We need a pneumatic power clamp gripper for people who move sheet metal panels between presses with robots and transfer rails. We sell through dealers to tooling builders, about 500 a year. They weld their own tip blocks to the jaws, so leave at least 20 mm between the bare jaws when shut, and let them reach 55 mm in from a panel's edge. Each jaw should open about 34 degrees, in roughly 0.2 s. I want 1,500 N at the tips on plant air of 3 to 6 bar, and a 10 kg panel carried at up to 2 g. If the air fails, the panel must stay gripped. At 5 bar it should still lock at full rated force when the panel is 0.9 mm thicker or thinner than the setting, because tips wear and double blanks happen.

It bolts to existing tooling: four M10 on 95 x 64 mm, with both G1/4 hose connections on one edge. Fitters swap hoses by mistake, so make them easy to tell apart. Some customers add our sensor bracket (two M3, 20.5 mm apart) and a 6 mm flag pin. With the jaws shut, stay within 280 mm high and 135 x 95 mm in plan, and under 4 kg, since every kilo comes off the robot's payload.

It lives in a press shop, with drawing oil and metal dust, and grips every six seconds over two shifts. The dealer takes a third, so I need a build cost under 300 euros at our volume. How you make it and who makes it is up to you.

The designer's answer:

### What the panel asks of the jaws

A 10 kg panel at 2 g plus its own weight pulls with 10 × 9.81 × 3 = 294 N. Smooth pads at a friction of 0.15 hold 2 × 0.15 × 1,500 = 450 N, so the rated force covers it 1.5 times.

I take the grip 75 mm from the jaws' pivot. Each jaw then needs 1,500 × 0.075 = 113 N m. It must have that at 3 bar, keep it with the air off, and still have it at 5 bar when the panel is 0.9 mm off the setting.

### Force and lock from one cam

Both jaws turn on one pivot. A cross pin on the piston rod runs in a slot in each jaw, so one piston moves both.

| Option | At the brief's limits | Result |
|---|---|---|
| Plain 45° cam, 40 mm under the pivot | rod force 2 × 113 / 0.040 = 5,650 N; at 3 bar a bore of about 155 mm | too wide, and no lock |
| Toggle links, 30 mm long on 12 mm pins | 0.9 mm too thick leaves the links 7° short of centre; pin friction holds about 2.3° | locks at one thickness only |
| 3° wedge, 50 mm bore | 1,160 N at 3 bar | too weak |
| 3° wedge, 63 mm bore | 1,890 N at 3 bar | chosen |

With a 12 mm rod, the 63 mm bore has 3,000 mm² on the rod side: 900 N at 3 bar and 1,500 N at 5 bar. The rollers are 16 mm on a 12 mm pin, so a pin friction of 0.1 acts as 0.075 at the track. At 3 bar each jaw gets 450 / (0.052 + 0.075) = 3,540 N at its slot. Times 40/75, that is 1,890 N at the tips. As the jaws flex, the pin slides on to about 43 mm under the pivot, which makes it about 2,000 N after friction at the pivot.

The wedge holds without air down to a friction of 0.052 / 0.75 = 0.07. At 5° it would need 0.117 and could slip back. At 2° the jaws would close only 1.05 mm over the 10 mm of follow-up travel, which leaves 0.15 mm of squeeze on a panel 0.9 mm thin. At 3° they close 10 × 0.052 / 50 × 75 × 2 = 1.57 mm.

The jaws close as the rod retracts. Closing on extension gains 4% of piston area, but over the same travel the wedge would lie 22 to 32 mm from the pivot instead of 40 to 50. Above the wedge, a knee and an arc swing the jaws open quickly. The stroke is 28 mm.

### Twin-plate jaws

Two solid 12 mm jaws side by side would press 12 mm out of line. At the worst case of 5,800 N (6 bar, slippery grease) that twists the pivot with 70 N m. So each jaw is two 6 mm plates, one jaw's pair outside the other's, and both press in the same mid-plane. All four plates are one part, turned over as needed: 2,000 a year from one laser program. The cost aim decides this.

The worst case puts 2,900 N on each plate's tip and 2,900 × 75/50 = 4,350 N on its roller. Line contact over 5.4 mm then gives 0.418 × √(4,350 × 206,000 / (5.4 × 8)) ≈ 1,900 MPa, so tracks and rollers are hardened to 60 HRC. The top 20 mm of each plate stays soft for welding. The slot is 0.3 mm wider than the roller, with all the play behind it; the clamping flank is ground from the pivot bore.

### Pivot and guides

Each plate loads the pivot with 2,900 + 4,350 = 7,250 N, or 7,250 / (14 × 5.4) = 96 MPa in its bore. I don't trust bronze or a PTFE lining with that at every grip, so hardened bores run directly on a hardened, phosphated and greased pin. The two jaws push the pin in opposite directions, so clamping bends the pin but puts no side load on the body. The walls carry the rod's pull, 1,800 N at 6 bar.

The panel's side load does reach the body. At the cam pin it is 294 × 75/40 = 550 N. Two bronze shoes take it in channels in the body's walls, which keeps most of it off the rod, its bush and its seal.

### A stack inside 95 mm

The section is 82.5 x 76 mm: a round bore with screws in the four corners. Upwards come flange 22, barrel 48, head 10, seal plate 3, spacer 17.5 and body 88 mm; the jaws stand 65.5 mm above that. The barrel's length is 16 mm of piston, 28 of stroke and 2 at each end.

Four M6 x 110 screws pull the stack together. At 7 N m each gives about 5,800 N. Against that stand 2,260 / 4 = 565 N from 6 bar acting out to the barrel's seal, and 294 × 250 / (2 × 58) = 630 N from the panel's side load.

Both ports are in the flange's rear edge, marked with a whole ring (open) and a split ring (close). Closing air crosses the flange, rises through the barrel wall and crosses the head, so no hose runs up the side.

### Materials and processes at 500 a year

| Piece | Material | Process | What it asks of the shape |
|---|---|---|---|
| Flange, head, spacer | 6061-T6, head hard anodised | milled from plate | cross drillings of flange and head start outside and are plugged |
| Barrel | 6061-T6, hard anodised | extrusion, bored, honed | bore cut 0.025 over for the coat |
| Body | 6061-T6, hard anodised | hollow extrusion, broached, milled | channels run full length |
| Seal plate | 6061-T6 | laser cut | flat |
| Jaw plates (4) | 16MnCr5 | laser cut, milled, cased, ground | flat, one outline |
| Stays (2) | C45 | turned | shoulders set the plates' spacing |
| Pivot pin, bolt, rings (4) | 42CrMo4 | turned; pin and rings hardened and ground | rounds; the bolt's socket is broached |
| Cam pin; rollers (4) | 16MnCr5; 100Cr6 | turned, hardened, ground | rounds; the pin's flats and grease way are milled before hardening |
| Guide shoes (2) | phosphor bronze | milled, broached | flatted bore goes through |
| Rod end | 42CrMo4 | milled | 13 mm thick, to pass between the inner plates |
| Rod | C45, chromed | turned, ground | smooth between its shoulders |
| Piston; rod bush | 6061-T6; phosphor bronze | turned | blind thread, so no air passes the rod |
| Shock pads (2) | nitrile | die cut | flat ring with a slit |

Extruding the body saves milling out its 51 x 25.6 mm core. Screws, dowels, plugs, O-rings, rod seal, wiper, guide band, grease nipple, port caps and label are bought. So will be the serrated pads and the check valve set, which are to come in the box for the tooling builder to fit; neither is in the model yet. There are no cables; an outside 5/2 valve with two solenoids leaves the jaws shut after a stop.

### Assembly and service

1. Press each stay into one of its plates. Screw the rod and the nipple into the rod end. Stack plates, rings, rollers, rod end and shoes on the two pins, with grease, pressing the other two plates onto the stays on the way.
2. Slide this group down the body's channels. Push the pivot bolt through and fit its screw.
3. From below, add spacer, seal plate and head over the rod. Screw on the piston, then add barrel and flange.
4. Tighten the four stack screws, then test for leaks and for locking with the air off.

The cam pin is greased through a nipple in the rod end, reached from the body's open side. The same four screws open the cylinder for new seals, but only after the air trapped by the check valve is let out by hand.

### Check against the brief

- **1,500 N from 3 to 6 bar:** to be tested. At 3 bar it is about 2,000 N at a friction of 0.1, but just under 1,500 N at 0.15. That would miss the brief, so the grease must be shown to keep friction lower, or the bore must grow.
- **10 kg at 2 g:** 294 N against 450 N at rated force; to be tested with the customer's tip blocks and the low-pressure case above. A panel whose centre lies well away from the tips also levers on the pads, which this sum leaves out. A margin of 1.5 is thin for a panel that can fall on someone, so two serrated pads of hardened steel come in the box, with screws for the tip blocks. They are 5 mm thick, which leaves each block about 7 mm between the parallel jaws and a 1 mm panel. They need a friction of at least 0.2 on oiled sheet, to be tested before release: 2 × 0.2 × 1,500 = 600 N, twice the load. They may mark the panel, and the test must also set how far its centre may lie from the tips.
- **Holds without air:** down to a friction of 0.07; to be tested on first samples. A solid lubricant could defeat the lock.
- **0.9 mm either way at 5 bar:** holds by estimate at a friction of 0.1, to be tested. The pin's 3 mm of slide at 2,000 N means about 0.55 mm of flex, so the 1.57 − 0.9 = 0.67 mm left on a thin panel is enough. A thick one takes about 2,600 N to reach the wedge, where 5 bar gives about 2,900 N after friction at the pivot, but only 2,200 N at a friction of 0.15. If samples come near that, the wedge must start higher in the slot. More than about 1 mm too thick stalls on the knee, unlocked. There, as with a solid lubricant on the wedge, an air failure could drop the panel, so a pilot-operated check valve comes in the box, to trap the air. The tooling builder screws it to the tooling and joins it to the closing port by a short metal pipe, with a hand vent between the two for service; a tee in the opening hose feeds its pilot. The closing hose then goes to the valve, so a tag with the split ring marks the valve's inlet. The manual must forbid carrying panels without it. How long it holds has to be tested before release, and it adds cost and takes room beside the gripper.
- **Opening about 34°:** met; slot play makes it 33.6 to 35°.
- **0.2 s:** 28 / 160 = 0.18 s at 160 mm/s; to be tested with the check valve fitted, which slows the air.
- **Gap and reach:** met, 25.4 mm with the jaws parallel (23.7 mm at the tips when shut on nothing) against 20 mm, and 65 mm against 55 mm.
- **Size:** met without the check valve, 254 x 114 x 82.5 mm against 280 x 135 x 95 mm, or 119 mm long with shipping caps. The 135 − 114 = 21 mm left behind the flange are too short for a usual valve, so it sits apart.
- **Mass:** met without the check valve and the serrated pads, 3.28 kg. Those two must still be weighed against the 0.72 kg left.
- **M10 pattern, G1/4 ports, port marks, bracket and flag pin:** met but for the flag pin's fit: 10.5 mm holes at 95 x 64 mm, both ports in one edge, M3 threads 20.5 mm apart. The pin's 6 mm hole still needs a fit on its drawing. The pin clears the body by 2.5 mm with the jaws open.
- **Press shop duty:** to be tested. The pivot has no nipple and relies on its first grease and on oil through the gaps beside the plates. Two shifts of 8 hours make 9,600 grips a day; fatigue of the jaw plates and pins must be worked out for that, and if the pivot wears, its pin needs a grease way and a nipple.
- **300 euros:** not costed. The shared jaw plate, the extrusions and the bought seals serve it; the check valve and the serrated pads count against it. All of it has to be priced before release.

design.py (build123d, millimetres) builds the pieces and their assembly, and ends with product, the parts list, where each made piece names the folder of its shop programs. Its other words: bodies: what moves as one, the first standing still; joins: how the copies of a body hold; joints: a tree, each at 0 in the pose drawn; flexible: thin and springy; stops: copies that meet at the end of a range; followers: pushed along until they touch; order: each copy with the way it comes from, and how far; show: about six seconds of the product at work; pushed: stays until it is moved on; in_place: wound, tied or threaded where it sits; yearly: how many are made in a year; spec: the ratings, loads, sizes and flows of such a product; drives: what moves each axis; tools: tool points with their payload; tolerances: datums, sizes and fits that matter, by piece. Part 1 of 2:

FILE: design.py
"""Pneumatic power clamp gripper: a 63 mm cylinder swings two twin-plate jaws through cam slots and locks them shut.

Air at the +x port lifts the piston and opens each jaw by 34 degrees; air at the -x port draws it down and closes them.
The stroke ends on a 3 degree wedge, on which the piston stalls against the panel: at a friction of 0.1 the tips press with
2,000 N at 3 bar and 3,600 N at 5 bar; 1,500 N is rated. The wedge holds without air down to a friction of 0.07.
The user welds tip blocks across the jaws' soft ends and sets the tips to touch the panel with the jaws parallel;
at 5 bar the wedge then follows wear, a thin panel or a double blank by 0.9 mm either way, locked and above the rated force.
"""

from math import cos, radians, sin, tan

from build123d import *


# The stack, from the mounting face up
WIDTH, DEPTH, CORNER_R = 82.5, 76, 8
FLANGE_T, BARREL_L, HEAD_T, PLATE_T, SPACER_T, BODY_L = 22, 48, 10, 3, 17.5, 88
BARREL_Z = FLANGE_T
HEAD_Z = BARREL_Z + BARREL_L
PLATE_Z = HEAD_Z + HEAD_T
SPACER_Z = PLATE_Z + PLATE_T
BODY_Z = SPACER_Z + SPACER_T
GROOVE_X, GROOVE_R, GROOVE_DEEP = 25.5, 1, 0.5
EDGE, LEAD = 0.3, 0.4  # broken outer edges, lead-in at holes
POINT_ANGLE = 140  # drill points

# Flange: four M10 bolts to the tooling, two G1/4 ports (ISO 228) in the rear edge
FLANGE_L, FLANGE_R = 114, 8
MOUNT_D, MOUNT_PITCH = 10.5, (64, 95)
PORT_X, PORT_Z = 16, FLANGE_T / 2
PORT_D, PORT_PITCH, PORT_DEEP, PORT_CORE, PORT_CORE_DEEP = 13.16, 1.337, 12, 11.8, 15
MARK_X, MARK_R, MARK_LINE, MARK_DEEP, MARK_GAP = 29, 1.3, 1, 0.3, 110  # the ports' engraved marks

# Stack screws (7 N m, thread lock) and dowels; bought pins take reamers in hundredth steps
TIE_PITCH = (64, 58)
TIE_D, TIE_L, TIE_CLEAR, TIE_SINK_D, TIE_SINK = 6, 110, 6.6, 11, 6.5
M6_CORE, TIE_THREAD, TIE_DRILL = 5, 18, 21
DOWEL_D, DOWEL_L, DOWEL_DRILL, DOWEL_PRESS, DOWEL_SLIP, DOWEL_CLEAR = 4, 12, 3.8, 3.98, 4.05, 4.4
DOWEL_SEAT, HEAD_DOWEL_SEAT, DOWEL_SPARE, REAM_ROOM = 6, 4.5, 0.5, 1
CLOCK_DOWEL, CLOCK_SLIP = (36.5, -12), 4.1
STACK_DOWELS = [(20, 30), (-20, -30)]

# Cylinder
BORE, BORE_LEAD, STROKE = 63, 0.6, 28
BARREL_BORE = BORE + 0.025  # hard anodising closes it to 63 H8
FOLLOW_UP = 10  # the stroke that is left when the jaws stand parallel
SPIGOT_D, SPIGOT_H = BORE - 0.08, 1.5
FACE_RING, AIR_RING, CORD = 66, 4.5, 1.5
FACE_GROOVE_OD, FACE_GROOVE_W, AIR_RING_SEAT, RING_DEEP = 69.2, 2.1, 7.6, 1.15
PAD_D, PAD_HOLE, PAD_T, PAD_VENT, PAD_SEAT_D, PAD_SEAT = 40, 20, 3, 4, 40.6, 2.5
AIR_X, AIR_Y, AIR_D, AIR_PAST, FEED_D, FEED_PAST = -34, 20.5, 4, 1, 6, 2
PLUG_D, PLUG_L, PLUG_CORE, PLUG_THREAD = 5, 5, 4.2, 6.3  # set with thread sealant
PISTON_D, PISTON_T, PISTON_LAND = 62.6, 16, 2.4
BOSS_D, BOSS_L, BOSS_ROOM, BOSS_THREAD, BOSS_DRILL = 16, 7, 1, 17, 19
PISTON_RING, PISTON_CORD, PISTON_GROOVE_D, PISTON_GROOVE_W = 56, 3.5, 56.85, 4.3  # squeezed by 12%
BAND_W, BAND_T, BAND_SPLIT, BAND_GROOVE_D, BAND_GROOVE_W = 4, 1.5, 1.5, 59.9, 4.1
WRENCH_D, WRENCH_DEEP, WRENCH_PITCH = 4, 5, 48
PISTON_HOME = BARREL_Z + SPIGOT_H + PAD_T - PAD_SEAT
PISTON_Z = PISTON_HOME + FOLLOW_UP
ROD_BORE, ROD_D, ROD_CLEAR, PLATE_HOLE = 12, 11.94, 12.5, 13.2  # the rod's chrome brings it to 12 f9, as its seal asks
STUD_D, STUD_PITCH, STUD_CORE, RELIEF_D, RELIEF_W, STUD_TIP = 8, 1.25, 6.8, 6.2, 2.5, 0.9
PISTON_STUD_L, EYE_STUD_L = 15, 12.5
KEY_AF, KEY_DEEP, ROD_LEAD = 4, 4, 0.5
CUP_D, CUP_H, CUP_SEAT, CUP_LIP, CUP_MOUTH = 18, 4.5, 5, 0.35, 1.4
WIPER_D, WIPER_SEAT, WIPER_H, WIPER_LIP, WIPER_WALL = 18, 3.5, 5, 0.2, 1.2
ROD_BUSH_SEAT, ROD_BUSH_D, ROD_BUSH_L = 16, 16.05, 12
BUSH_CLOSES = 0.03  # what a bush's bore loses as it is pressed in

# Body
SLOT_W, CHANNEL_W, CHANNEL_SPAN, CHANNEL_R = 38.4, 25.6, 51, 0.5
FLOOR_T, DRAIN_W, DRAIN_H = 6, 12, 2
BODY_EDGE = 0.5
PIVOT_DROP = 13
PIVOT_Z = BODY_Z + BODY_L - PIVOT_DROP
BRACKET_PITCH, BRACKET_DROP, BRACKET_MOUTH = 20.5, 29, 0.6
BRACKET_HOLE = ((3, 6), (2.5, 8))  # M3, for the sensor bracket
TOP_HOLE = ((4, 8), (3.3, 11))  # M4, in line with the stack screws

# Jaw plate, measured from the pivot: x outward, then up
JAW_T, JAW_L, HUB_R = 6, 78.5, 12.7
GAP = 2 * HUB_R
TIP_X, TIP_CHAMFER, TIP_R, GRIP_L = 34, 9.5, 1, 75
JAW_X, TAPER_END = 38, 6
LIGHT_HOLE_D, LIGHT_HOLES = 12.5, [(24, 53.5), (25, 25)]  # they lighten the arm and stay empty
FLAG_HOLE_D, FLAG_HOLE = 6, (22, 38)  # for a sensor's flag pin, which clears the body's top by 2.5 at full opening
SOFT_TIP = 20  # kept from the case, for welding
PIVOT_BORE, PIVOT_D = 14, 13.97  # the plates' hardened bores turn on the phosphated, greased pin
RING_T, SIDE_PLAY = 6.5, 0.1
INNER_Y = RING_T + 2 * SIDE_PLAY + JAW_T / 2
OUTER_Y = INNER_Y + JAW_T + SIDE_PLAY
PACK_Y = OUTER_Y + JAW_T / 2 + SIDE_PLAY  # where the outer rings and the shoes begin
STAY_D, STAY_HOLE, STAY_END_D, STAY_END_L, STAY_AT = 9, 6, 6.03, 5.7, (21, 7)
SHORT_STAY_L, LONG_STAY_L = 2 * INNER_Y - JAW_T, 2 * OUTER_Y - JAW_T  # between the shoulders
WAIST, WAIST_FROM, WAIST_TO, TAIL_R, TAIL_ANGLE, TAIL_FILLET = (-4, -20), -5, -34, 12.5, 40, 6

# Pivot: a fitted bolt through both walls and the hollow pin, with a button screw in its far end
CROWN_D, CROWN_H, CROWN_R = 10.5, 3.3, 1.5
LOBES_OD, LOBES_ID, LOBES_PILOT, LOBES_DEEP, FLUTE_R, LOBE_R = 5.6, 4.05, 4, 2.3, 1.1, 0.3  # ISO 10664 size 30
FIT_BORE, FIT_D, FIT_L, FIT_NOSE, PIVOT_MOUTH = 8, 7.97, DEPTH - 0.6, 0.4, 1
PIVOT_SCREW_D, PIVOT_SCREW_L, PIVOT_THREAD, PIVOT_DRILL = 6, 8, 9, 11
PIVOT_L = CHANNEL_SPAN - 0.1  # leaves the jaws 0.3 of end play

# Cam: the jaws close as the rod retracts; slot and tail stay inside the body's width up to full opening
OPENING = 35
CAM_OPEN = 22  # the cam pin's depth under the pivot: jaws open, piston home, jaws parallel
CAM_HOME = CAM_OPEN + STROKE
CAM_SHUT = CAM_HOME - FOLLOW_UP
CAM_Z = PIVOT_Z - CAM_SHUT
WEDGE_ANGLE, WEDGE_LEAD, KNEE_R, SWING_ANGLE = 3, 1, 12, 46
HOME_OVERRUN, OPEN_OVERRUN = 0.8, 1.2  # the piston meets its pads before the rollers meet the slot's ends
CAM_PIN_D, CAM_PIN_L, CAM_BORE, ROLLER_D = 11.97, 50, 12, 16
CAM_PLAY = 0.3  # for what the quench moves; all of it lies behind the roller, and the clamping flank is at its nominal place
CAM_SLOT_W = ROLLER_D + CAM_PLAY
SHOE_W, SHOE_L, SHOE_T, SHOE_R = CHANNEL_W - 0.08, 17, 6.4, 2
PIN_FLAT, SHOE_FLAT = 4.5, 4.55  # from the pin's axis
ROD_END_W, ROD_END_T, ROD_END_TOP, ROD_END_DROP, ROD_END_R = 22, 13, 8.5, 19.5, 6
GREASE_RING_R, GREASE_RING_D, GREASE_WAY_W, GREASE_WAY_DEEP, GREASE_WAY_L = 1.5, 10.6, 2, 0.5, 2 * OUTER_Y
NIPPLE_D, NIPPLE_L, NIPPLE_CORE, NIPPLE_AF, NIPPLE_H = 4, 4, 3.3, 5, 3
ROD_Z = PISTON_Z + PISTON_T
ROD_L = CAM_Z - ROD_END_DROP - ROD_Z

# Label and shipping caps
LABEL_W, LABEL_H, LABEL_R, LABEL_T, LABEL_Z = 51, 37, 3, 0.15, 46.8
CAP_RIM_D, CAP_NECK_D, CAP_IN, CAP_OUT, CAP_WALL, CAP_NOSE = 17.5, 14.2, 7, 5, 1.2, 0.5

ABOVE = (Align.CENTER, Align.CENTER, Align.MIN)
BELOW = (Align.CENTER, Align.CENTER, Align.MAX)
DOWN, REAR, FRONT, LEFT, RIGHT = (180, 0, 0), (-90, 0, 0), (90, 0, 0), (0, -90, 0), (0, 90, 0)  # turn +z that way


def half_section(points):
    """The half section of a round piece: (radius, z) points about the z axis."""
    with BuildSketch(Plane.XZ) as section:
        Polygon(*points, align=None)
    return section.sketch


def blind_hole(*steps, mouth=LEAD):
    """A drilled hole down from the origin: (diameter, depth) steps, a lead-in and the drill's point."""
    points, top = [(0, 0)], mouth
    if mouth:
        points.append((steps[0][0] / 2 + mouth, 0))
    for d, depth in steps:
        points += [(d / 2, -top), (d / 2, -depth)]
        top = depth
    points.append((0, -depth - d / 2 / tan(radians(POINT_ANGLE / 2))))
    with BuildPart() as hole:
        revolve(half_section(points), Axis.Z)
    return hole.part


def seat(d, depth, mouth=LEAD, far=0.0):
    """A flat-bottomed seat down from the origin; with far, a through hole with a lead-in at both ends."""
    r = d / 2
    end = [(r, far - depth), (r + far, -depth)] if far else [(r, -depth)]
    with BuildPart() as hole:
        revolve(half_section([(0, 0), (r + mouth, 0), (r, -mouth), *end, (0, -depth)]), Axis.Z)
    return hole.part


def hex_socket(flats, top, depth):
    with BuildPart() as socket:
        with BuildSketch(Plane.XY.offset(top)):
            RegularPolygon(flats / 2, 6, major_radius=False)
        extrude(amount=-depth)
    return socket.part


def dowel_hole(d, depth):
    return blind_hole((d, depth), (DOWEL_DRILL, depth + REAM_ROOM), mouth=EDGE)


def plugged_drilling():
    """The cross drilling from the left side that joins the wall passage to the closing port's line."""
    return blind_hole((PLUG_D, PLUG_THREAD), (PLUG_CORE, WIDTH / 2 - PORT_X), mouth=EDGE)


def groove_places():
    return [(sx * GROOVE_X, sy * (DEPTH / 2 + GROOVE_R - GROOVE_DEEP)) for sx in (-1, 1) for sy in (-1, 1)]


def stack_section():
    with BuildSketch() as section:
        RectangleRounded(WIDTH, DEPTH, CORNER_R)
        with Locations(*groove_places()):
            Circle(GROOVE_R, mode=Mode.SUBTRACT)
    return section.sketch


def stack_block(height):
    """A length of the stack's section with broken edges, its four grooves and the stack screws' holes."""
    with BuildPart() as block:
        with BuildSketch():
            RectangleRounded(WIDTH, DEPTH, CORNER_R)
        extrude(amount=height)
        chamfer(block.edges().filter_by(Plane.XY), EDGE)
        with Locations(*groove_places()):
            Cylinder(GROOVE_R, height, align=ABOVE, mode=Mode.SUBTRACT)
        with GridLocations(*TIE_PITCH, 2, 2):
            Cylinder(TIE_CLEAR / 2, height, align=ABOVE, mode=Mode.SUBTRACT)
    return block.part


def spigot():
    """The pilot that centres the barrel, without the shock pad's seat."""
    r = SPIGOT_D / 2
    with BuildPart() as pilot:
        revolve(half_section([(0, 0), (r, 0), (r, SPIGOT_H - EDGE), (r - EDGE, SPIGOT_H), (0, SPIGOT_H)]), Axis.Z)
    return pilot.part


def face_groove():
    with BuildPart() as groove:
        Cylinder(FACE_GROOVE_OD / 2, RING_DEEP, align=BELOW)
        Cylinder(FACE_GROOVE_OD / 2 - FACE_GROOVE_W, RING_DEEP, align=BELOW, mode=Mode.SUBTRACT)
    return groove.part


def sleeve(outer, inner, length, lead=EDGE):
    """A bush or ring about the origin, with a lead-in on all four edges."""
    with BuildPart() as part:
        Cylinder(outer / 2, length)
        Hole(inner / 2)
        chamfer(part.edges().filter_by(GeomType.CIRCLE), lead)
    return part.part


def make_flange():
    with BuildPart() as flange:
        with BuildSketch():
            RectangleRounded(WIDTH, FLANGE_L, FLANGE_R)
        extrude(amount=FLANGE_T)
        chamfer(flange.edges().filter_by(Plane.XY), EDGE)
        with GridLocations(*MOUNT_PITCH, 2, 2):
            Hole(MOUNT_D / 2)
        with Locations(Location((0, 0, 0), DOWN)), GridLocations(*TIE_PITCH, 2, 2):
            CounterBoreHole(TIE_CLEAR / 2, TIE_SINK_D / 2, TIE_SINK)
        # The top face is the cylinder's rear cap
        with Locations((0, 0, FLANGE_T)):
            add(spigot())
            add(face_groove(), mode=Mode.SUBTRACT)
        with Locations((0, 0, FLANGE_T + SPIGOT_H)):
            add(seat(PAD_SEAT_D, PAD_SEAT), mode=Mode.SUBTRACT)
        with Locations((0, 0, PISTON_HOME)):
            Cylinder(BOSS_D / 2 + BOSS_ROOM, BOSS_L + BOSS_ROOM, align=BELOW, mode=Mode.SUBTRACT)  # room for the piston's boss
        with Locations((*CLOCK_DOWEL, FLANGE_T)):
            add(dowel_hole(DOWEL_PRESS, DOWEL_SEAT), mode=Mode.SUBTRACT)
        # Ports: +x opens the jaws, -x closes them
        with Locations(*[Location((side * PORT_X, FLANGE_L / 2, PORT_Z), REAR) for side in (-1, 1)]):
            add(blind_hole((PORT_D, PORT_DEEP), (PORT_CORE, PORT_CORE_DEEP), (FEED_D, FLANGE_L / 2 - AIR_Y + FEED_PAST)), mode=Mode.SUBTRACT)
        # Marks that tell the hoses apart: a whole ring at the opening port, a split ring at the closing port
        with BuildSketch(Plane((0, FLANGE_L / 2, PORT_Z), x_dir=(-1, 0, 0), z_dir=(0, 1, 0))):
            with Locations((-MARK_X, 0)):
                Circle(MARK_R + MARK_LINE / 2)
                Circle(MARK_R - MARK_LINE / 2, mode=Mode.SUBTRACT)
            with BuildLine(mode=Mode.PRIVATE) as split_ring:
                CenterArc((MARK_X, 0), MARK_R, MARK_GAP / 2, 360 - MARK_GAP)
            SlotArc(split_ring.edge(), MARK_LINE)
        extrude(amount=-MARK_DEEP, mode=Mode.SUBTRACT)
        # Opening air rises under the piston; closing air crosses to the wall passage
        with Locations((PORT_X, AIR_Y, FLANGE_T + SPIGOT_H)):
            add(blind_hole((AIR_D, FLANGE_T + SPIGOT_H - PORT_Z), mouth=0), mode=Mode.SUBTRACT)
        with Locations((AIR_X, AIR_Y, FLANGE_T)):
            add(blind_hole((AIR_RING_SEAT, RING_DEEP), (AIR_D, FLANGE_T - PORT_Z + AIR_PAST), mouth=0), mode=Mode.SUBTRACT)
        with Locations(Location((-WIDTH / 2, AIR_Y, PORT_Z), LEFT)):
            add(plugged_drilling(), mode=Mode.SUBTRACT)
    return flange.part


def make_barrel():
    with BuildPart() as barrel:
        add(stack_block(BARREL_L))
        with Locations((0, 0, BARREL_L)):
            add(seat(BARREL_BORE, BARREL_L, BORE_LEAD, BORE_LEAD), mode=Mode.SUBTRACT)
        with Locations((AIR_X, AIR_Y, BARREL_L)):
            Hole(AIR_D / 2)  # wall passage to the rod side
        with Locations((*CLOCK_DOWEL, BARREL_L)):
            add(dowel_hole(CLOCK_SLIP, DOWEL_L - HEAD_DOWEL_SEAT + DOWEL_SPARE), mode=Mode.SUBTRACT)
        with Locations(Location((*CLOCK_DOWEL, 0), DOWN)):
            add(dowel_hole(CLOCK_SLIP, DOWEL_L - DOWEL_SEAT + DOWEL_SPARE), mode=Mode.SUBTRACT)
    return barrel.part


def make_cylinder_head():
    with BuildPart() as head:
        add(stack_block(HEAD_T))
        # The underside closes the barrel
        with Locations(Location((0, 0, 0), DOWN)):
            add(spigot())
            add(face_groove(), mode=Mode.SUBTRACT)
        with Locations(Location((0, 0, -SPIGOT_H), DOWN)):
            add(seat(PAD_SEAT_D, PAD_SEAT), mode=Mode.SUBTRACT)
        with Locations(Location((*CLOCK_DOWEL, 0), DOWN)):
            add(dowel_hole(DOWEL_PRESS, HEAD_DOWEL_SEAT), mode=Mode.SUBTRACT)
        # Rod passage and rod seal's seat
        with Locations((0, 0, HEAD_T)):
            Hole(ROD_CLEAR / 2)
            add(seat(CUP_D, CUP_SEAT), mode=Mode.SUBTRACT)
        with Locations(*[(x, y, HEAD_T) for x, y in STACK_DOWELS]):
            add(dowel_hole(DOWEL_PRESS, HEAD_DOWEL_SEAT), mode=Mode.SUBTRACT)
        # Closing air: up from the wall passage, across, and down onto the piston
        with Locations(Location((AIR_X, AIR_Y, 0), DOWN)):
            add(blind_hole((AIR_RING_SEAT, RING_DEEP), (AIR_D, HEAD_T / 2 + AIR_PAST), mouth=0), mode=Mode.SUBTRACT)
        with Locations(Location((-PORT_X, AIR_Y, -SPIGOT_H), DOWN)):
            add(blind_hole((AIR_D, SPIGOT_H + HEAD_T / 2 + AIR_PAST), mouth=0), mode=Mode.SUBTRACT)
        with Locations(Location((-WIDTH / 2, AIR_Y, HEAD_T / 2), LEFT)):
            add(plugged_drilling(), mode=Mode.SUBTRACT)
    return head.part


def make_seal_plate():
    """Keeps the rod seal in its seat."""
    with BuildPart() as plate:
        with BuildSketch():
            add(stack_section())
            with GridLocations(*TIE_PITCH, 2, 2):
                Circle(TIE_CLEAR / 2, mode=Mode.SUBTRACT)
            with Locations(*STACK_DOWELS):
                Circle(DOWEL_CLEAR / 2, mode=Mode.SUBTRACT)
            Circle(PLATE_HOLE / 2, mode=Mode.SUBTRACT)
        extrude(amount=PLATE_T)
    return plate.part


def make_spacer():
    """Carries the rod's bush and wiper, and sets the body to the cylinder by two dowels in each face."""
    with BuildPart() as spacer:
        add(stack_block(SPACER_T))
        Hole(ROD_CLEAR / 2)
        with Locations(Location((0, 0, 0), DOWN)):
            add(seat(ROD_BUSH_SEAT, ROD_BUSH_L), mode=Mode.SUBTRACT)
        with Locations((0, 0, SPACER_T)):
            add(seat(WIPER_D, WIPER_SEAT), mode=Mode.SUBTRACT)
        with Locations(*[(x, y, SPACER_T) for x, y in STACK_DOWELS]):
            add(seat(DOWEL_SLIP, SPACER_T, EDGE, EDGE), mode=Mode.SUBTRACT)
    return spacer.part


def make_body():
    with BuildPart() as body:
        with BuildSketch():
            RectangleRounded(WIDTH, DEPTH, CORNER_R)
        extrude(amount=BODY_L)
        chamfer(body.edges().group_by(Axis.Z)[0], EDGE)
        # The channels in both walls guide the shoes and take the outer pivot rings
        with BuildSketch():
            RectangleRounded(CHANNEL_W, CHANNEL_SPAN, CHANNEL_R)
        extrude(amount=BODY_L, mode=Mode.SUBTRACT)
        with Locations((0, 0, FLOOR_T)):
            Box(WIDTH, SLOT_W, BODY_L, align=ABOVE, mode=Mode.SUBTRACT)
        chamfer(body.edges().group_by(Axis.Z)[-1], BODY_EDGE)  # also the lead-in of slot and channels
        Box(WIDTH, DRAIN_W, DRAIN_H, align=ABOVE, mode=Mode.SUBTRACT)  # lets dirt out from round the wiper
        with Locations((0, 0, BODY_L)), GridLocations(*TIE_PITCH, 2, 2):
            add(blind_hole(*TOP_HOLE, mouth=0), mode=Mode.SUBTRACT)
        for side, turn in ((-1, FRONT), (1, REAR)):
            with Locations(Location((0, side * DEPTH / 2, BODY_L - PIVOT_DROP), turn)):
                add(seat(FIT_BORE, DEPTH / 2, EDGE), mode=Mode.SUBTRACT)
            with Locations(*[Location((x * BRACKET_PITCH / 2, side * DEPTH / 2, BODY_L - BRACKET_DROP), turn) for x in (-1, 1)]):
                add(blind_hole(*BRACKET_HOLE, mouth=BRACKET_MOUTH), mode=Mode.SUBTRACT)
        # Stack screws and dowels from below
        with Locations(Location((0, 0, 0), DOWN)), GridLocations(*TIE_PITCH, 2, 2):
            add(blind_hole((TIE_D, TIE_THREAD), (M6_CORE, TIE_DRILL)), mode=Mode.SUBTRACT)
        with Locations(*[Location((x, y, 0), DOWN) for x, y in STACK_DOWELS]):
            add(dowel_hole(DOWEL_PRESS, DOWEL_SEAT), mode=Mode.SUBTRACT)
    return body.part


def jaw_outline():
    lean = radians(TAIL_ANGLE)
    heel = (TAIL_R * cos(lean), -CAM_HOME - TAIL_R * sin(lean))
    knee = (JAW_X, heel[1] + (JAW_X - heel[0]) / tan(lean))
    with BuildSketch() as outline:
        with BuildLine():
            CenterArc((0, GAP), HUB_R, -90, 90)  # throat
            FilletPolyline((HUB_R, GAP), (HUB_R, JAW_L), (TIP_X - TIP_CHAMFER, JAW_L), (TIP_X, JAW_L - TIP_CHAMFER), (JAW_X, TAPER_END), radius=TIP_R)
            FilletPolyline((JAW_X, TAPER_END), knee, heel, radius=TAIL_FILLET)
            CenterArc((0, -CAM_HOME), TAIL_R, 180, 180 - TAIL_ANGLE)  # tail
            # The waist clears the other jaw's stay
            FilletPolyline((-TAIL_R, -CAM_HOME), (-TAIL_R, WAIST_TO), WAIST, (-HUB_R, WAIST_FROM), (-HUB_R, 0), radius=TAIL_FILLET)
            CenterArc((0, 0), HUB_R, 90, 90)  # hub
        make_face()
    return outline.sketch


def on_wedge(rise):
    """A point of the slot's centre line on the wedge, that far above the cam pin's place with the jaws parallel."""
    return Vector(rise * tan(radians(WEDGE_ANGLE)) - CAM_PLAY / 2, rise - CAM_SHUT)


def cam_slot(width=CAM_SLOT_W, start=-FOLLOW_UP - HOME_OVERRUN):
    """A straight wedge that clamps and locks, a knee, and an arc that swings the jaw open."""
    wide = Vector(sin(radians(OPENING)), -cos(radians(OPENING))) * CAM_OPEN - Vector(CAM_PLAY / 2, 0)
    with BuildLine() as track:
        wedge = Line(on_wedge(start), on_wedge(WEDGE_LEAD))
        knee = JernArc(wedge @ 1, wedge % 1, KNEE_R, WEDGE_ANGLE - SWING_ANGLE)
        swing = TangentArc(knee @ 1, wide, tangent=knee % 1)
        Line(wide, wide + (swing % 1) * OPEN_OVERRUN)
    return Face(track.wire().offset_2d(width / 2))


def make_jaw_plate():
    """Lies flat about the pivot's axis; two of them, pressed on a stay's shoulders, make a jaw."""
    with BuildPart() as plate:
        with BuildSketch():
            add(jaw_outline())
            add(cam_slot(), mode=Mode.SUBTRACT)
            with Locations(*LIGHT_HOLES):
                Circle(LIGHT_HOLE_D / 2, mode=Mode.SUBTRACT)
            with Locations(FLAG_HOLE):
                Circle(FLAG_HOLE_D / 2, mode=Mode.SUBTRACT)
        extrude(amount=JAW_T / 2, both=True)
        with Locations((0, 0, JAW_T / 2)):
            add(seat(PIVOT_BORE, JAW_T, EDGE, EDGE), mode=Mode.SUBTRACT)
        with Locations((*STAY_AT, JAW_T / 2)):
            add(seat(STAY_HOLE, JAW_T, LEAD, LEAD), mode=Mode.SUBTRACT)
    return plate.part


def make_pivot_ring():
    """Two space the inner plates; one outside each outer plate lies in the wall's channel and keeps the plate off the wall."""
    return sleeve(2 * HUB_R, PIVOT_BORE, RING_T)


def lobed_socket():
    with BuildSketch() as socket:
        Circle(LOBES_OD / 2)
        with PolarLocations(LOBES_ID / 2 + FLUTE_R, 6):
            Circle(FLUTE_R, mode=Mode.SUBTRACT)
        fillet(socket.vertices(), LOBE_R)
    return socket.sketch


def make_pivot_bolt():
    """The head's seat is z = 0. Its socket holds it while the pivot screw is tightened to 4 N m with thread lock."""
    r = FIT_D / 2
    with BuildPart() as bolt:
        Cylinder(CROWN_D / 2, CROWN_H, align=ABOVE)
        fillet(bolt.edges().group_by(Axis.Z)[-1], CROWN_R)
        revolve(half_section([(0, 0), (r, 0), (r, 4 * FIT_NOSE - FIT_L), (r - FIT_NOSE, -FIT_L), (0, -FIT_L)]), Axis.Z)
        with BuildSketch(Plane.XY.offset(CROWN_H)):
            add(lobed_socket())
        extrude(amount=-LOBES_DEEP, mode=Mode.SUBTRACT)
        with Locations((0, 0, CROWN_H)):
            add(blind_hole((LOBES_PILOT, LOBES_DEEP), mouth=0), mode=Mode.SUBTRACT)
        with Locations(Location((0, 0, -FIT_L), DOWN)):
            add(blind_hole((PIVOT_SCREW_D, PIVOT_THREAD), (M6_CORE, PIVOT_DRILL), mouth=0), mode=Mode.SUBTRACT)
    return bolt.part


# Stays, rollers, pins, shoes and the piston group
def shouldered_stay(length):
    """Its shoulders set a jaw's two plates that far apart."""
    end, half, tip = STAY_END_D / 2, length / 2, length / 2 + STAY_END_L
    side = [(STAY_D / 2, half), (end, half), (end, tip - 2 * EDGE), (end - EDGE, tip), (0, tip)]
    with BuildPart() as part:
        revolve(half_section([(r, -z) for r, z in reversed(side)] + side), Axis.Z)
    return part.part


def make_long_stay():
    return shouldered_stay(LONG_STAY_L)


def make_short_stay():
    return shouldered_stay(SHORT_STAY_L)


def make_cam_pin():
    """Grease from the rod end's nipple runs round its middle and along it to all four rollers; flats in the shoes keep that way on the unloaded side."""
    with BuildPart() as pin:
        Cylinder(CAM_PIN_D / 2, CAM_PIN_L)
        chamfer(pin.edges().filter_by(GeomType.CIRCLE), BODY_EDGE)
        Torus(GREASE_RING_D / 2 + GREASE_RING_R, GREASE_RING_R, mode=Mode.SUBTRACT)
        with BuildSketch(Plane.ZX.offset(CAM_PIN_D / 2 - GREASE_WAY_DEEP)):
            SlotCenterToCenter(GREASE_WAY_L, GREASE_WAY_W)
        extrude(amount=GREASE_WAY_W, mode=Mode.SUBTRACT)
        with Locations((0, PIN_FLAT, PACK_Y), Location((0, PIN_FLAT, -PACK_Y), (0, 180, 0))):
            Box(CAM_PIN_D, CAM_PIN_D, CAM_PIN_D, align=(Align.CENTER, Align.MIN, Align.MIN), mode=Mode.SUBTRACT)
    return pin.part


def make_cam_roller():
    return sleeve(ROLLER_D, CAM_BORE, JAW_T)


def make_rod_bush():
    return sleeve(ROD_BUSH_D, ROD_BORE + BUSH_CLOSES, ROD_BUSH_L, LEAD)


def make_pivot_pin():
    """Slides in between the channels' floors; the bolt's nose finds its mouth, and the pivot screw clamps the walls on its ends."""
    with BuildPart() as pin:
        Cylinder(PIVOT_D / 2, PIVOT_L)
        chamfer(pin.edges().filter_by(GeomType.CIRCLE), BODY_EDGE)
        with Locations((0, 0, PIVOT_L / 2)):
            add(seat(FIT_BORE, PIVOT_L, PIVOT_MOUTH, PIVOT_MOUTH), mode=Mode.SUBTRACT)
    return pin.part


def shoe_bore():
    with BuildSketch() as bore:
        Circle(CAM_BORE / 2)
        with Locations((0, SHOE_FLAT)):
            Rectangle(CAM_BORE, CAM_BORE, align=(Align.CENTER, Align.MIN), mode=Mode.SUBTRACT)
    return bore.sketch


def make_guide_shoe():
    """Slips on the cam pin's flat as far as the shoulder, and slides in the wall's channel, which keeps it and the rollers on."""
    with BuildPart() as shoe:
        with BuildSketch():
            RectangleRounded(SHOE_W, SHOE_L, SHOE_R)
            add(shoe_bore(), mode=Mode.SUBTRACT)
        extrude(amount=SHOE_T / 2, both=True)
        chamfer(shoe.edges().filter_by(Plane.XY), LEAD)
    return shoe.part


def rod_end_outline():
    with BuildSketch() as outline:
        with Locations((0, ROD_END_TOP)):
            Rectangle(ROD_END_W, ROD_END_TOP + ROD_END_DROP, align=(Align.CENTER, Align.MAX))
        fillet(outline.vertices().group_by(Axis.Y)[-1], ROD_END_R)
    return outline.sketch


def make_rod_end():
    """An eye about the cam pin's axis, tapped for the rod from -y and for the grease nipple from +x."""
    with BuildPart() as eye:
        extrude(rod_end_outline(), amount=ROD_END_T / 2, both=True)
        with Locations((0, 0, ROD_END_T / 2)):
            add(seat(CAM_BORE, ROD_END_T, LEAD, LEAD), mode=Mode.SUBTRACT)
        with Locations(Location((0, -ROD_END_DROP, 0), FRONT)):
            add(seat(STUD_D, ROD_END_DROP, EDGE), mode=Mode.SUBTRACT)
        with Locations(Location((ROD_END_W / 2, 0, 0), RIGHT)):
            add(seat(NIPPLE_D, ROD_END_W / 2, EDGE), mode=Mode.SUBTRACT)
    return eye.part


def rod_end_profile(length):
    """One end of the rod, (radius, distance beyond its shoulder): lead-in for the seal, thread relief, M8 stud."""
    r, stud, relief = ROD_D / 2, STUD_D / 2, RELIEF_D / 2
    return [(r, -2 * ROD_LEAD), (r - ROD_LEAD, 0), (relief, 0), (relief, RELIEF_W), (stud, RELIEF_W), (stud, length - STUD_TIP), (stud - STUD_TIP, length), (0, length)]


def make_piston_rod():
    """Smooth from shoulder to shoulder, for the wiper; a key in its lower stud turns it. Both studs take 6 N m and thread lock."""
    low, high = rod_end_profile(PISTON_STUD_L), rod_end_profile(EYE_STUD_L)
    with BuildPart() as rod:
        revolve(half_section([(r, -z) for r, z in reversed(low)] + [(r, ROD_L + z) for r, z in high]), Axis.Z)
        add(hex_socket(KEY_AF, KEY_DEEP - PISTON_STUD_L, KEY_DEEP), mode=Mode.SUBTRACT)
        with Locations(Location((0, 0, -PISTON_STUD_L), DOWN)):
            add(blind_hole((KEY_AF, KEY_DEEP), mouth=0), mode=Mode.SUBTRACT)
    return rod.part


def piston_grooves():
    """(root diameter, lower wall, width) of the seal's groove and the guide band's."""
    return [(PISTON_GROOVE_D, PISTON_LAND, PISTON_GROOVE_W), (BAND_GROOVE_D, PISTON_T - PISTON_LAND - BAND_GROOVE_W, BAND_GROOVE_W)]


def make_piston():
    """The rod's thread ends blind in a boss, so that no air passes it."""
    with BuildPart() as piston:
        Cylinder(PISTON_D / 2, PISTON_T, align=ABOVE)
        chamfer(piston.edges().filter_by(GeomType.CIRCLE), LEAD)
        Cylinder(BOSS_D / 2, BOSS_L, align=BELOW)
        chamfer(piston.edges().group_by(Axis.Z)[0], LEAD)
        for d, z, w in piston_grooves():
            revolve(half_section([(d / 2, z), (BORE, z), (BORE, z + w), (d / 2, z + w)]), Axis.Z, mode=Mode.SUBTRACT)
        with Locations((0, 0, PISTON_T)):
            add(blind_hole((STUD_D, BOSS_THREAD), (STUD_CORE, BOSS_DRILL), mouth=EDGE), mode=Mode.SUBTRACT)
        with Locations(Location((0, 0, 0), DOWN)), GridLocations(WRENCH_PITCH, 0, 2, 1):
            add(blind_hole((WRENCH_D, WRENCH_DEEP), mouth=0), mode=Mode.SUBTRACT)  # for a pin wrench
    return piston.part


def make_shock_pad():
    """Nitrile, 90 Shore A; the slit lets the air in to the piston's middle."""
    with BuildPart() as pad:
        with BuildSketch():
            Circle(PAD_D / 2)
            Circle(PAD_HOLE / 2, mode=Mode.SUBTRACT)
            Rectangle(PAD_VENT, PAD_D, align=(Align.CENTER, Align.MIN), mode=Mode.SUBTRACT)
        extrude(amount=PAD_T)
    return pad.part


# Bought parts
def make_rod_seal():
    """U-cup, heel on z = 0; its lips point down and are drawn free, a little into rod and seat."""
    inner, outer = ROD_BORE / 2, CUP_D / 2
    mid = (inner + outer) / 2
    with BuildPart() as seal:
        revolve(half_section([(inner, 0), (outer, 0), (outer, -CUP_H / 2), (outer + CUP_LIP, -CUP_H), (mid + CUP_MOUTH / 2, -CUP_H), (mid, -CUP_H / 2),
                              (mid - CUP_MOUTH / 2, -CUP_H), (inner - CUP_LIP, -CUP_H), (inner, -CUP_H / 2)]), Axis.Z)
    return seal.part


def make_rod_wiper():
    """Its case stands on z = 0; its lip points up and is drawn free, a little into the rod."""
    rod, outer = ROD_BORE / 2, WIPER_D / 2
    with BuildPart() as wiper:
        revolve(half_section([(rod + WIPER_WALL, 0), (outer, 0), (outer, WIPER_SEAT), (rod + 1.5 * WIPER_WALL, WIPER_SEAT), (rod + WIPER_WALL / 2, WIPER_H),
                              (rod - WIPER_LIP, WIPER_H), (rod + WIPER_WALL, WIPER_SEAT / 2)]), Axis.Z)
    return wiper.part


def make_grease_nipple():
    with BuildPart() as nipple:
        with BuildSketch():
            RegularPolygon(NIPPLE_AF / 2, 6, major_radius=False)
        extrude(amount=NIPPLE_H)
        Cylinder(NIPPLE_D / 2, NIPPLE_L, align=BELOW)
        with Locations((0, 0, NIPPLE_H)):
            Cone(0, NIPPLE_D / 2, NIPPLE_H / 2, align=BELOW, mode=Mode.SUBTRACT)  # funnel for the gun's nozzle
    return nipple.part


def make_pivot_screw():
    rim, top = 0.5, 2.5  # ISO 7380 M6
    with BuildPart() as screw:
        with BuildSketch(Plane.XZ):
            with BuildLine():
                Polyline((top, CROWN_H), (0, CROWN_H), (0, 0), (CROWN_D / 2, 0), (CROWN_D / 2, rim))
                RadiusArc((top, CROWN_H), (CROWN_D / 2, rim), PIVOT_SCREW_D)
            make_face()
        revolve(axis=Axis.Z)
        Cylinder(PIVOT_SCREW_D / 2, PIVOT_SCREW_L, align=BELOW)
        add(hex_socket(4, CROWN_H, 2.1), mode=Mode.SUBTRACT)
    return screw.part


def make_guide_band():
    with BuildPart() as band:
        Cylinder(BAND_GROOVE_D / 2 + BAND_T, BAND_W)
        Hole(BAND_GROOVE_D / 2)
        with Locations((BORE / 2, 0, 0)):
            Box(4 * BAND_T, BAND_SPLIT, BAND_W, mode=Mode.SUBTRACT)  # the split that lets it open over the piston
    return band.part


def make_o_ring(bore, cord):
    with BuildPart() as ring:
        Torus((bore + cord) / 2, cord / 2)
    return ring.part


def make_dowel(d, length):
    with BuildPart() as dowel:
        Cylinder(d / 2, length, align=ABOVE)
        chamfer(dowel.edges().filter_by(GeomType.CIRCLE), d / 10)
    return dowel.part


def make_stack_screw():
    head_d, head_h = 10, 6  # ISO 4762 M6
    with BuildPart() as screw:
        Cylinder(head_d / 2, head_h, align=ABOVE)
        Cylinder(TIE_D / 2, TIE_L, align=BELOW)
        add(hex_socket(5, head_h, 3.3), mode=Mode.SUBTRACT)
    return screw.part


def make_passage_plug():
    with BuildPart() as plug:
        Cylinder(PLUG_D / 2, PLUG_L, align=BELOW)
        add(hex_socket(2.5, 0, 2), mode=Mode.SUBTRACT)
    return plug.part


def make_port_cap():
    """Shipping cap, pulled out before the hoses are fitted; the port's face is z = 0."""
    r, neck, w = PORT_D / 2, CAP_NECK_D / 2, CAP_WALL
    with BuildPart() as cap:
        revolve(half_section([(0, -CAP_IN), (r - CAP_NOSE, -CAP_IN), (r, 4 * CAP_NOSE - CAP_IN), (r, 0), (neck, CAP_OUT - w), (CAP_RIM_D / 2, CAP_OUT - w), (CAP_RIM_D / 2, CAP_OUT),
                              (neck - w, CAP_OUT), (r - w, 0), (r - w - CAP_NOSE, w - CAP_IN), (0, w - CAP_IN)]), Axis.Z)
    return cap.part


def make_label():
    with BuildPart() as label:
        with BuildSketch():
            RectangleRounded(LABEL_W, LABEL_H, LABEL_R)
        extrude(amount=LABEL_T)
    return label.part


def across(x, y, z):
    """Stands a flat piece upright in the jaws' plane, its axis along y."""
    return Location((x, y, z), FRONT)

if __name__ == "__main__":
    jaw_plate, ring, roller = make_jaw_plate(), make_pivot_ring(), make_cam_roller()
    shoe, pad, plug, cap = make_guide_shoe(), make_shock_pad(), make_passage_plug(), make_port_cap()
    dowel, stack_screw = make_dowel(DOWEL_D, DOWEL_L), make_stack_screw()
    face_ring, air_ring = make_o_ring(FACE_RING, CORD), make_o_ring(AIR_RING, CORD)
    # Front to back: left, right, right, left
    layers = [-OUTER_Y, -INNER_Y, INNER_Y, OUTER_Y]
    ring_y, shoe_y = PACK_Y + RING_T / 2, PACK_Y + SHOE_T / 2
    ring_levels = [BARREL_Z - RING_DEEP / 2, HEAD_Z + RING_DEEP / 2]
    seal_z, band_z = [PISTON_Z + z + w / 2 for d, z, w in piston_grooves()]
    assembly = Compound(children=[
        Location() * make_flange(),  # Flange-1
        Location((0, 0, BARREL_Z)) * make_barrel(),  # Barrel-1
        Location((0, 0, HEAD_Z)) * make_cylinder_head(),  # Cylinder head-1
        Location((0, 0, PLATE_Z)) * make_seal_plate(),  # Seal plate-1
        Location((0, 0, SPACER_Z)) * make_spacer(),  # Spacer-1
        Location((0, 0, BODY_Z)) * make_body(),  # Body-1
        *[across(0, y, PIVOT_Z) * Rotation(0, turn, 0) * jaw_plate for y, turn in zip(layers, (180, 0, 0, 180))],  # Jaw plate
        across(-STAY_AT[0], 0, PIVOT_Z + STAY_AT[1]) * make_long_stay(),  # Long stay-1
        across(STAY_AT[0], 0, PIVOT_Z + STAY_AT[1]) * make_short_stay(),  # Short stay-1
        across(0, 0, PIVOT_Z) * make_pivot_pin(),  # Pivot pin-1
        *[across(0, y, PIVOT_Z) * ring for y in (-ring_y, -RING_T / 2, RING_T / 2, ring_y)],  # Pivot ring
        across(0, -DEPTH / 2, PIVOT_Z) * make_pivot_bolt(),  # Pivot bolt-1
        Location((0, DEPTH / 2, PIVOT_Z), REAR) * make_pivot_screw(),  # Pivot screw-1
        across(0, 0, CAM_Z) * make_cam_pin(),  # Cam pin-1
        *[across(0, y, CAM_Z) * roller for y in layers],  # Cam roller
        *[across(0, y, CAM_Z) * shoe for y in (-shoe_y, shoe_y)],  # Guide shoe
        across(0, 0, CAM_Z) * make_rod_end(),  # Rod end-1
        Location((ROD_END_W / 2, 0, CAM_Z), RIGHT) * make_grease_nipple(),  # Grease nipple-1
        Location((0, 0, ROD_Z)) * make_piston_rod(),  # Piston rod-1
        Location((0, 0, PISTON_Z)) * make_piston(),  # Piston-1
        Location((0, 0, seal_z)) * make_o_ring(PISTON_RING, PISTON_CORD),  # Piston seal-1
        Location((0, 0, band_z)) * make_guide_band(),  # Guide band-1
        Location((0, 0, SPACER_Z + ROD_BUSH_L / 2)) * make_rod_bush(),  # Rod bush-1
        Location((0, 0, PLATE_Z)) * make_rod_seal(),  # Rod seal-1
        Location((0, 0, BODY_Z - WIPER_SEAT)) * make_rod_wiper(),  # Rod wiper-1
        *[Location((0, 0, z)) * pad for z in (PISTON_HOME - PAD_T, PISTON_HOME + PISTON_T + STROKE)],  # Shock pad
        *[Location((0, 0, z)) * face_ring for z in ring_levels],  # Barrel seal
        *[Location((AIR_X, AIR_Y, z)) * air_ring for z in ring_levels],  # Passage seal
        *[Location((-WIDTH / 2, AIR_Y, z), LEFT) * plug for z in (PORT_Z, HEAD_Z + HEAD_T / 2)],  # Passage plug
        *[Location((*CLOCK_DOWEL, z)) * dowel for z in (BARREL_Z - DOWEL_SEAT, HEAD_Z + HEAD_DOWEL_SEAT - DOWEL_L)],  # Dowel
        *[Location((x, y, z)) * dowel for z in (PLATE_Z - HEAD_DOWEL_SEAT, BODY_Z + DOWEL_SEAT - DOWEL_L) for x, y in STACK_DOWELS],  # Dowel
        *[place * Location((0, 0, TIE_SINK), DOWN) * stack_screw for place in GridLocations(*TIE_PITCH, 2, 2)],  # Stack screw
        *[Location((side * PORT_X, FLANGE_L / 2, PORT_Z), REAR) * cap for side in (-1, 1)],  # Port cap
        across(0, -DEPTH / 2, LABEL_Z) * make_label(),  # Label-1
    ])


def thread(d, pitch, start, end, male):
    return {"male": male, "d": d, "pitch": pitch, "from": start, "to": end}


def m8(start, end, male):
    return thread(STUD_D, STUD_PITCH, start, end, male)


def drawing(datums, *features):
    return {"general": "ISO 2768-mK", "datums": datums, "features": list(features)}


def fit(d, size, x=0, y=0, z=0, **more):
    """A round feature, by its diameter and a point on its axis."""
    return {"at": [x, y, z], "d": d, "size": size, **more}


def flat(x, y, z, within, **more):
    return {"at": [x, y, z], "place": within, **more}


def plate_group(n, stay):
    steps = [{"put": [f"Jaw plate-{n}"]}, {"put": [stay], "from": [0, -1, 0], "travel": 10}]
    return {"group": f"plate {n}", "steps": steps}


def put(copies, way, travel):
    return {"put": copies, "from": way, "travel": travel}


UP, UNDER, AHEAD, BEHIND = [0, 0, 1], [0, 0, -1], [0, -1, 0], [0, 1, 0]
BRIGHT, BLACK = "aluminium", "black anodised"
CLAMP_FORCE = 1500  # N at the tips, as rated
PLATE_LOAD = 2900  # N at each plate's tip, where the wedge stalls the piston at 6 bar with a friction of only 0.08
LIFT = STROKE - FOLLOW_UP  # from parallel jaws to open
OVERCLOSE = 0.6  # degrees past parallel, with nothing between the jaws

product = {
    "name": "Pneumatic power clamp gripper",
    "yearly": 500,
    "pieces": {
        "Flange": {"folder": "flange", "material": "aluminium 6061-T6", "finish": BRIGHT},
        "Barrel": {"folder": "barrel", "material": "aluminium 6061-T6", "finish": BLACK},
        "Cylinder head": {"folder": "cylinder_head", "material": "aluminium 6061-T6", "finish": BLACK},
        "Seal plate": {"folder": "seal_plate", "material": "aluminium 6061-T6", "finish": BRIGHT},
        "Spacer": {"folder": "spacer", "material": "aluminium 6061-T6", "finish": BRIGHT},
        "Body": {"folder": "body", "material": "aluminium 6061-T6", "finish": BLACK},
        "Jaw plate": {"folder": "jaw_plate", "material": "case-hardening steel 16MnCr5", "finish": "steel"},
        "Long stay": {"folder": "long_stay", "material": "steel C45", "finish": "blackened steel"},
        "Short stay": {"folder": "short_stay", "material": "steel C45", "finish": "blackened steel"},
        "Pivot pin": {"folder": "pivot_pin", "material": "alloy steel 42CrMo4", "finish": "blackened steel"},
        "Pivot bolt": {"folder": "pivot_bolt", "material": "alloy steel 42CrMo4", "finish": "blackened steel",
                       "threads": [thread(PIVOT_SCREW_D, 1, [0, 0, -FIT_L], [0, 0, PIVOT_THREAD - FIT_L], False)]},
        "Pivot ring": {"folder": "pivot_ring", "material": "alloy steel 42CrMo4", "finish": "steel"},
        "Cam pin": {"folder": "cam_pin", "material": "case-hardening steel 16MnCr5", "finish": "steel"},
        "Cam roller": {"folder": "cam_roller", "material": "bearing steel 100Cr6", "finish": "blackened steel"},
        "Guide shoe": {"folder": "guide_shoe", "material": "phosphor bronze", "finish": "bronze"},
        "Rod end": {"folder": "rod_end", "material": "alloy steel 42CrMo4", "finish": "blackened steel",
                    "threads": [m8([0, -ROD_END_DROP, 0], [0, -CAM_BORE / 2, 0], False), thread(NIPPLE_D, 0.7, [ROD_END_W / 2, 0, 0], [CAM_BORE / 2, 0, 0], False)]},
        "Piston rod": {"folder": "piston_rod", "material": "steel C45", "finish": "chrome",
                       "threads": [m8([0, 0, -RELIEF_W], [0, 0, -PISTON_STUD_L], True), m8([0, 0, ROD_L + RELIEF_W], [0, 0, ROD_L + EYE_STUD_L], True)]},
        "Piston": {"folder": "piston", "material": "aluminium 6061-T6", "finish": BRIGHT, "threads": [m8([0, 0, PISTON_T], [0, 0, PISTON_T - BOSS_THREAD], False)]},
        "Rod bush": {"folder": "rod_bush", "material": "phosphor bronze", "finish": "bronze"},
        "Shock pad": {"folder": "shock_pad", "material": "rubber NBR", "finish": "black rubber"},
        "Pivot screw": {"bought": f"ISO7380 M{PIVOT_SCREW_D}x{PIVOT_SCREW_L}", "finish": "blackened steel"},
        "Grease nipple": {"bought": "funnel grease nipple M4", "material": "steel", "finish": "zinc steel", "grams": 0.7,
                          "threads": [thread(NIPPLE_D, 0.7, [0, 0, 0], [0, 0, -NIPPLE_L], True)]},
        "Dowel": {"bought": f"ISO2338 {DOWEL_D}x{DOWEL_L}"},
        "Stack screw": {"bought": f"ISO4762 M{TIE_D}x{TIE_L}", "finish": "blackened steel"},
        "Passage plug": {"bought": f"ISO4026 M{PLUG_D}x{PLUG_L}", "finish": "blackened steel"},
        "Piston seal": {"bought": f"ORING {PISTON_RING}x{PISTON_CORD}", "material": "rubber NBR"},
        "Barrel seal": {"bought": f"ORING {FACE_RING}x{CORD}", "material": "rubber NBR"},
        "Passage seal": {"bought": f"ORING {AIR_RING}x{CORD}", "material": "rubber NBR"},
        "Rod seal": {"bought": "pneumatic U-cup rod seal 12 x 18 x 4.5, NBR", "material": "rubber NBR", "finish": "black rubber", "grams": 0.7},
        "Rod wiper": {"bought": "rod wiper 12 x 18 x 3.5/5, NBR in a press-in case", "material": "rubber NBR", "finish": "black rubber", "grams": 1.5},
        "Guide band": {"bought": "split piston guide band 63 x 60 x 4, acetal", "material": "acetal (POM)", "finish": "white plastic", "grams": 1.6, "flexible": True},
        "Port cap": {"bought": "tapered shipping cap for G1/4, LDPE", "material": "LDPE", "finish": "#c0282d plastic", "grams": 0.5},
        "Label": {"bought": "self-adhesive polyester label 51 x 37", "material": "PET", "finish": "#f1f0e6 plastic", "grams": 0.4},
    },
    # The rollers turn on the cam pin and the rings on the pivot; each is listed with what carries it
    "bodies": {
        "frame": ["Flange-1"],
        "piston": ["Piston-1", "Piston seal-1", "Guide band-1", "Piston rod-1", "Rod end-1", "Grease nipple-1", "Cam pin-1",
                   "Cam roller-1", "Cam roller-2", "Cam roller-3", "Cam roller-4", "Guide shoe-1", "Guide shoe-2"],
        "left jaw": ["Jaw plate-1", "Jaw plate-4", "Long stay-1"],
        "right jaw": ["Jaw plate-2", "Jaw plate-3", "Short stay-1"],
    },
    "joins": [
        *[["Long stay-1", f"Jaw plate-{n}", "press"] for n in (1, 4)],
        *[["Short stay-1", f"Jaw plate-{n}", "press"] for n in (2, 3)],
        ["Rod bush-1", "Spacer-1", "press"],
        ["Rod wiper-1", "Spacer-1", "press"],
        ["Dowel-1", "Flange-1", "press"],
        *[[f"Dowel-{n}", "Cylinder head-1", "press"] for n in (2, 3, 4)],
        *[[f"Dowel-{n}", "Body-1", "press"] for n in (5, 6)],
        ["Shock pad-1", "Flange-1", "glue"],
        ["Shock pad-2", "Cylinder head-1", "glue"],
        *[[f"Port cap-{n}", "Flange-1", "press"] for n in (1, 2)],  # they wedge in the thread's crests and pull out by hand
        ["Label-1", "Barrel-1", "glue"],
    ],
    "joints": [
        {"name": "piston", "type": "slide", "on": "frame", "moves": "piston", "at": [0, 0, CAM_Z], "axis": UP, "range": [-FOLLOW_UP, LIFT]},
        {"name": "left jaw", "type": "hinge", "on": "frame", "moves": "left jaw", "at": [0, 0, PIVOT_Z], "axis": AHEAD, "range": [-OVERCLOSE, OPENING]},
        {"name": "right jaw", "type": "hinge", "on": "frame", "moves": "right jaw", "at": [0, 0, PIVOT_Z], "axis": BEHIND, "range": [-OVERCLOSE, OPENING]},
    ],
    "stops": [
        {"joint": "piston", "at": -FOLLOW_UP, "between": ["Piston-1", "Shock pad-1"]},
        {"joint": "piston", "at": LIFT, "between": ["Piston-1", "Shock pad-2"]},
    ],
    # Each of the four plates rides on a roller of its own; one is named for each jaw
    "followers": [
        {"joint": "left jaw", "between": ["Jaw plate-1", "Cam roller-1"], "pushed": True},
        {"joint": "right jaw", "between": ["Jaw plate-2", "Cam roller-2"], "pushed": True},
    ],
    # Supply: air at 3 to 6 bar from an outside 5/2 valve with two solenoids,
    # so that a stop leaves the jaws shut; nothing electric.
    # On the rod side's 3,000 mm2: rated at 5 bar, peak at 6 bar; a stroke takes about 0.2 s
    "drives": [{"joint": "piston", "by": ["Barrel-1", "Piston-1"], "rated": 1500, "peak": 1800, "speed": 160}],
    "tools": [{"on": "Jaw plate-2", "at": [HUB_R, -INNER_Y, PIVOT_Z + GRIP_L], "payload_kg": 10}],
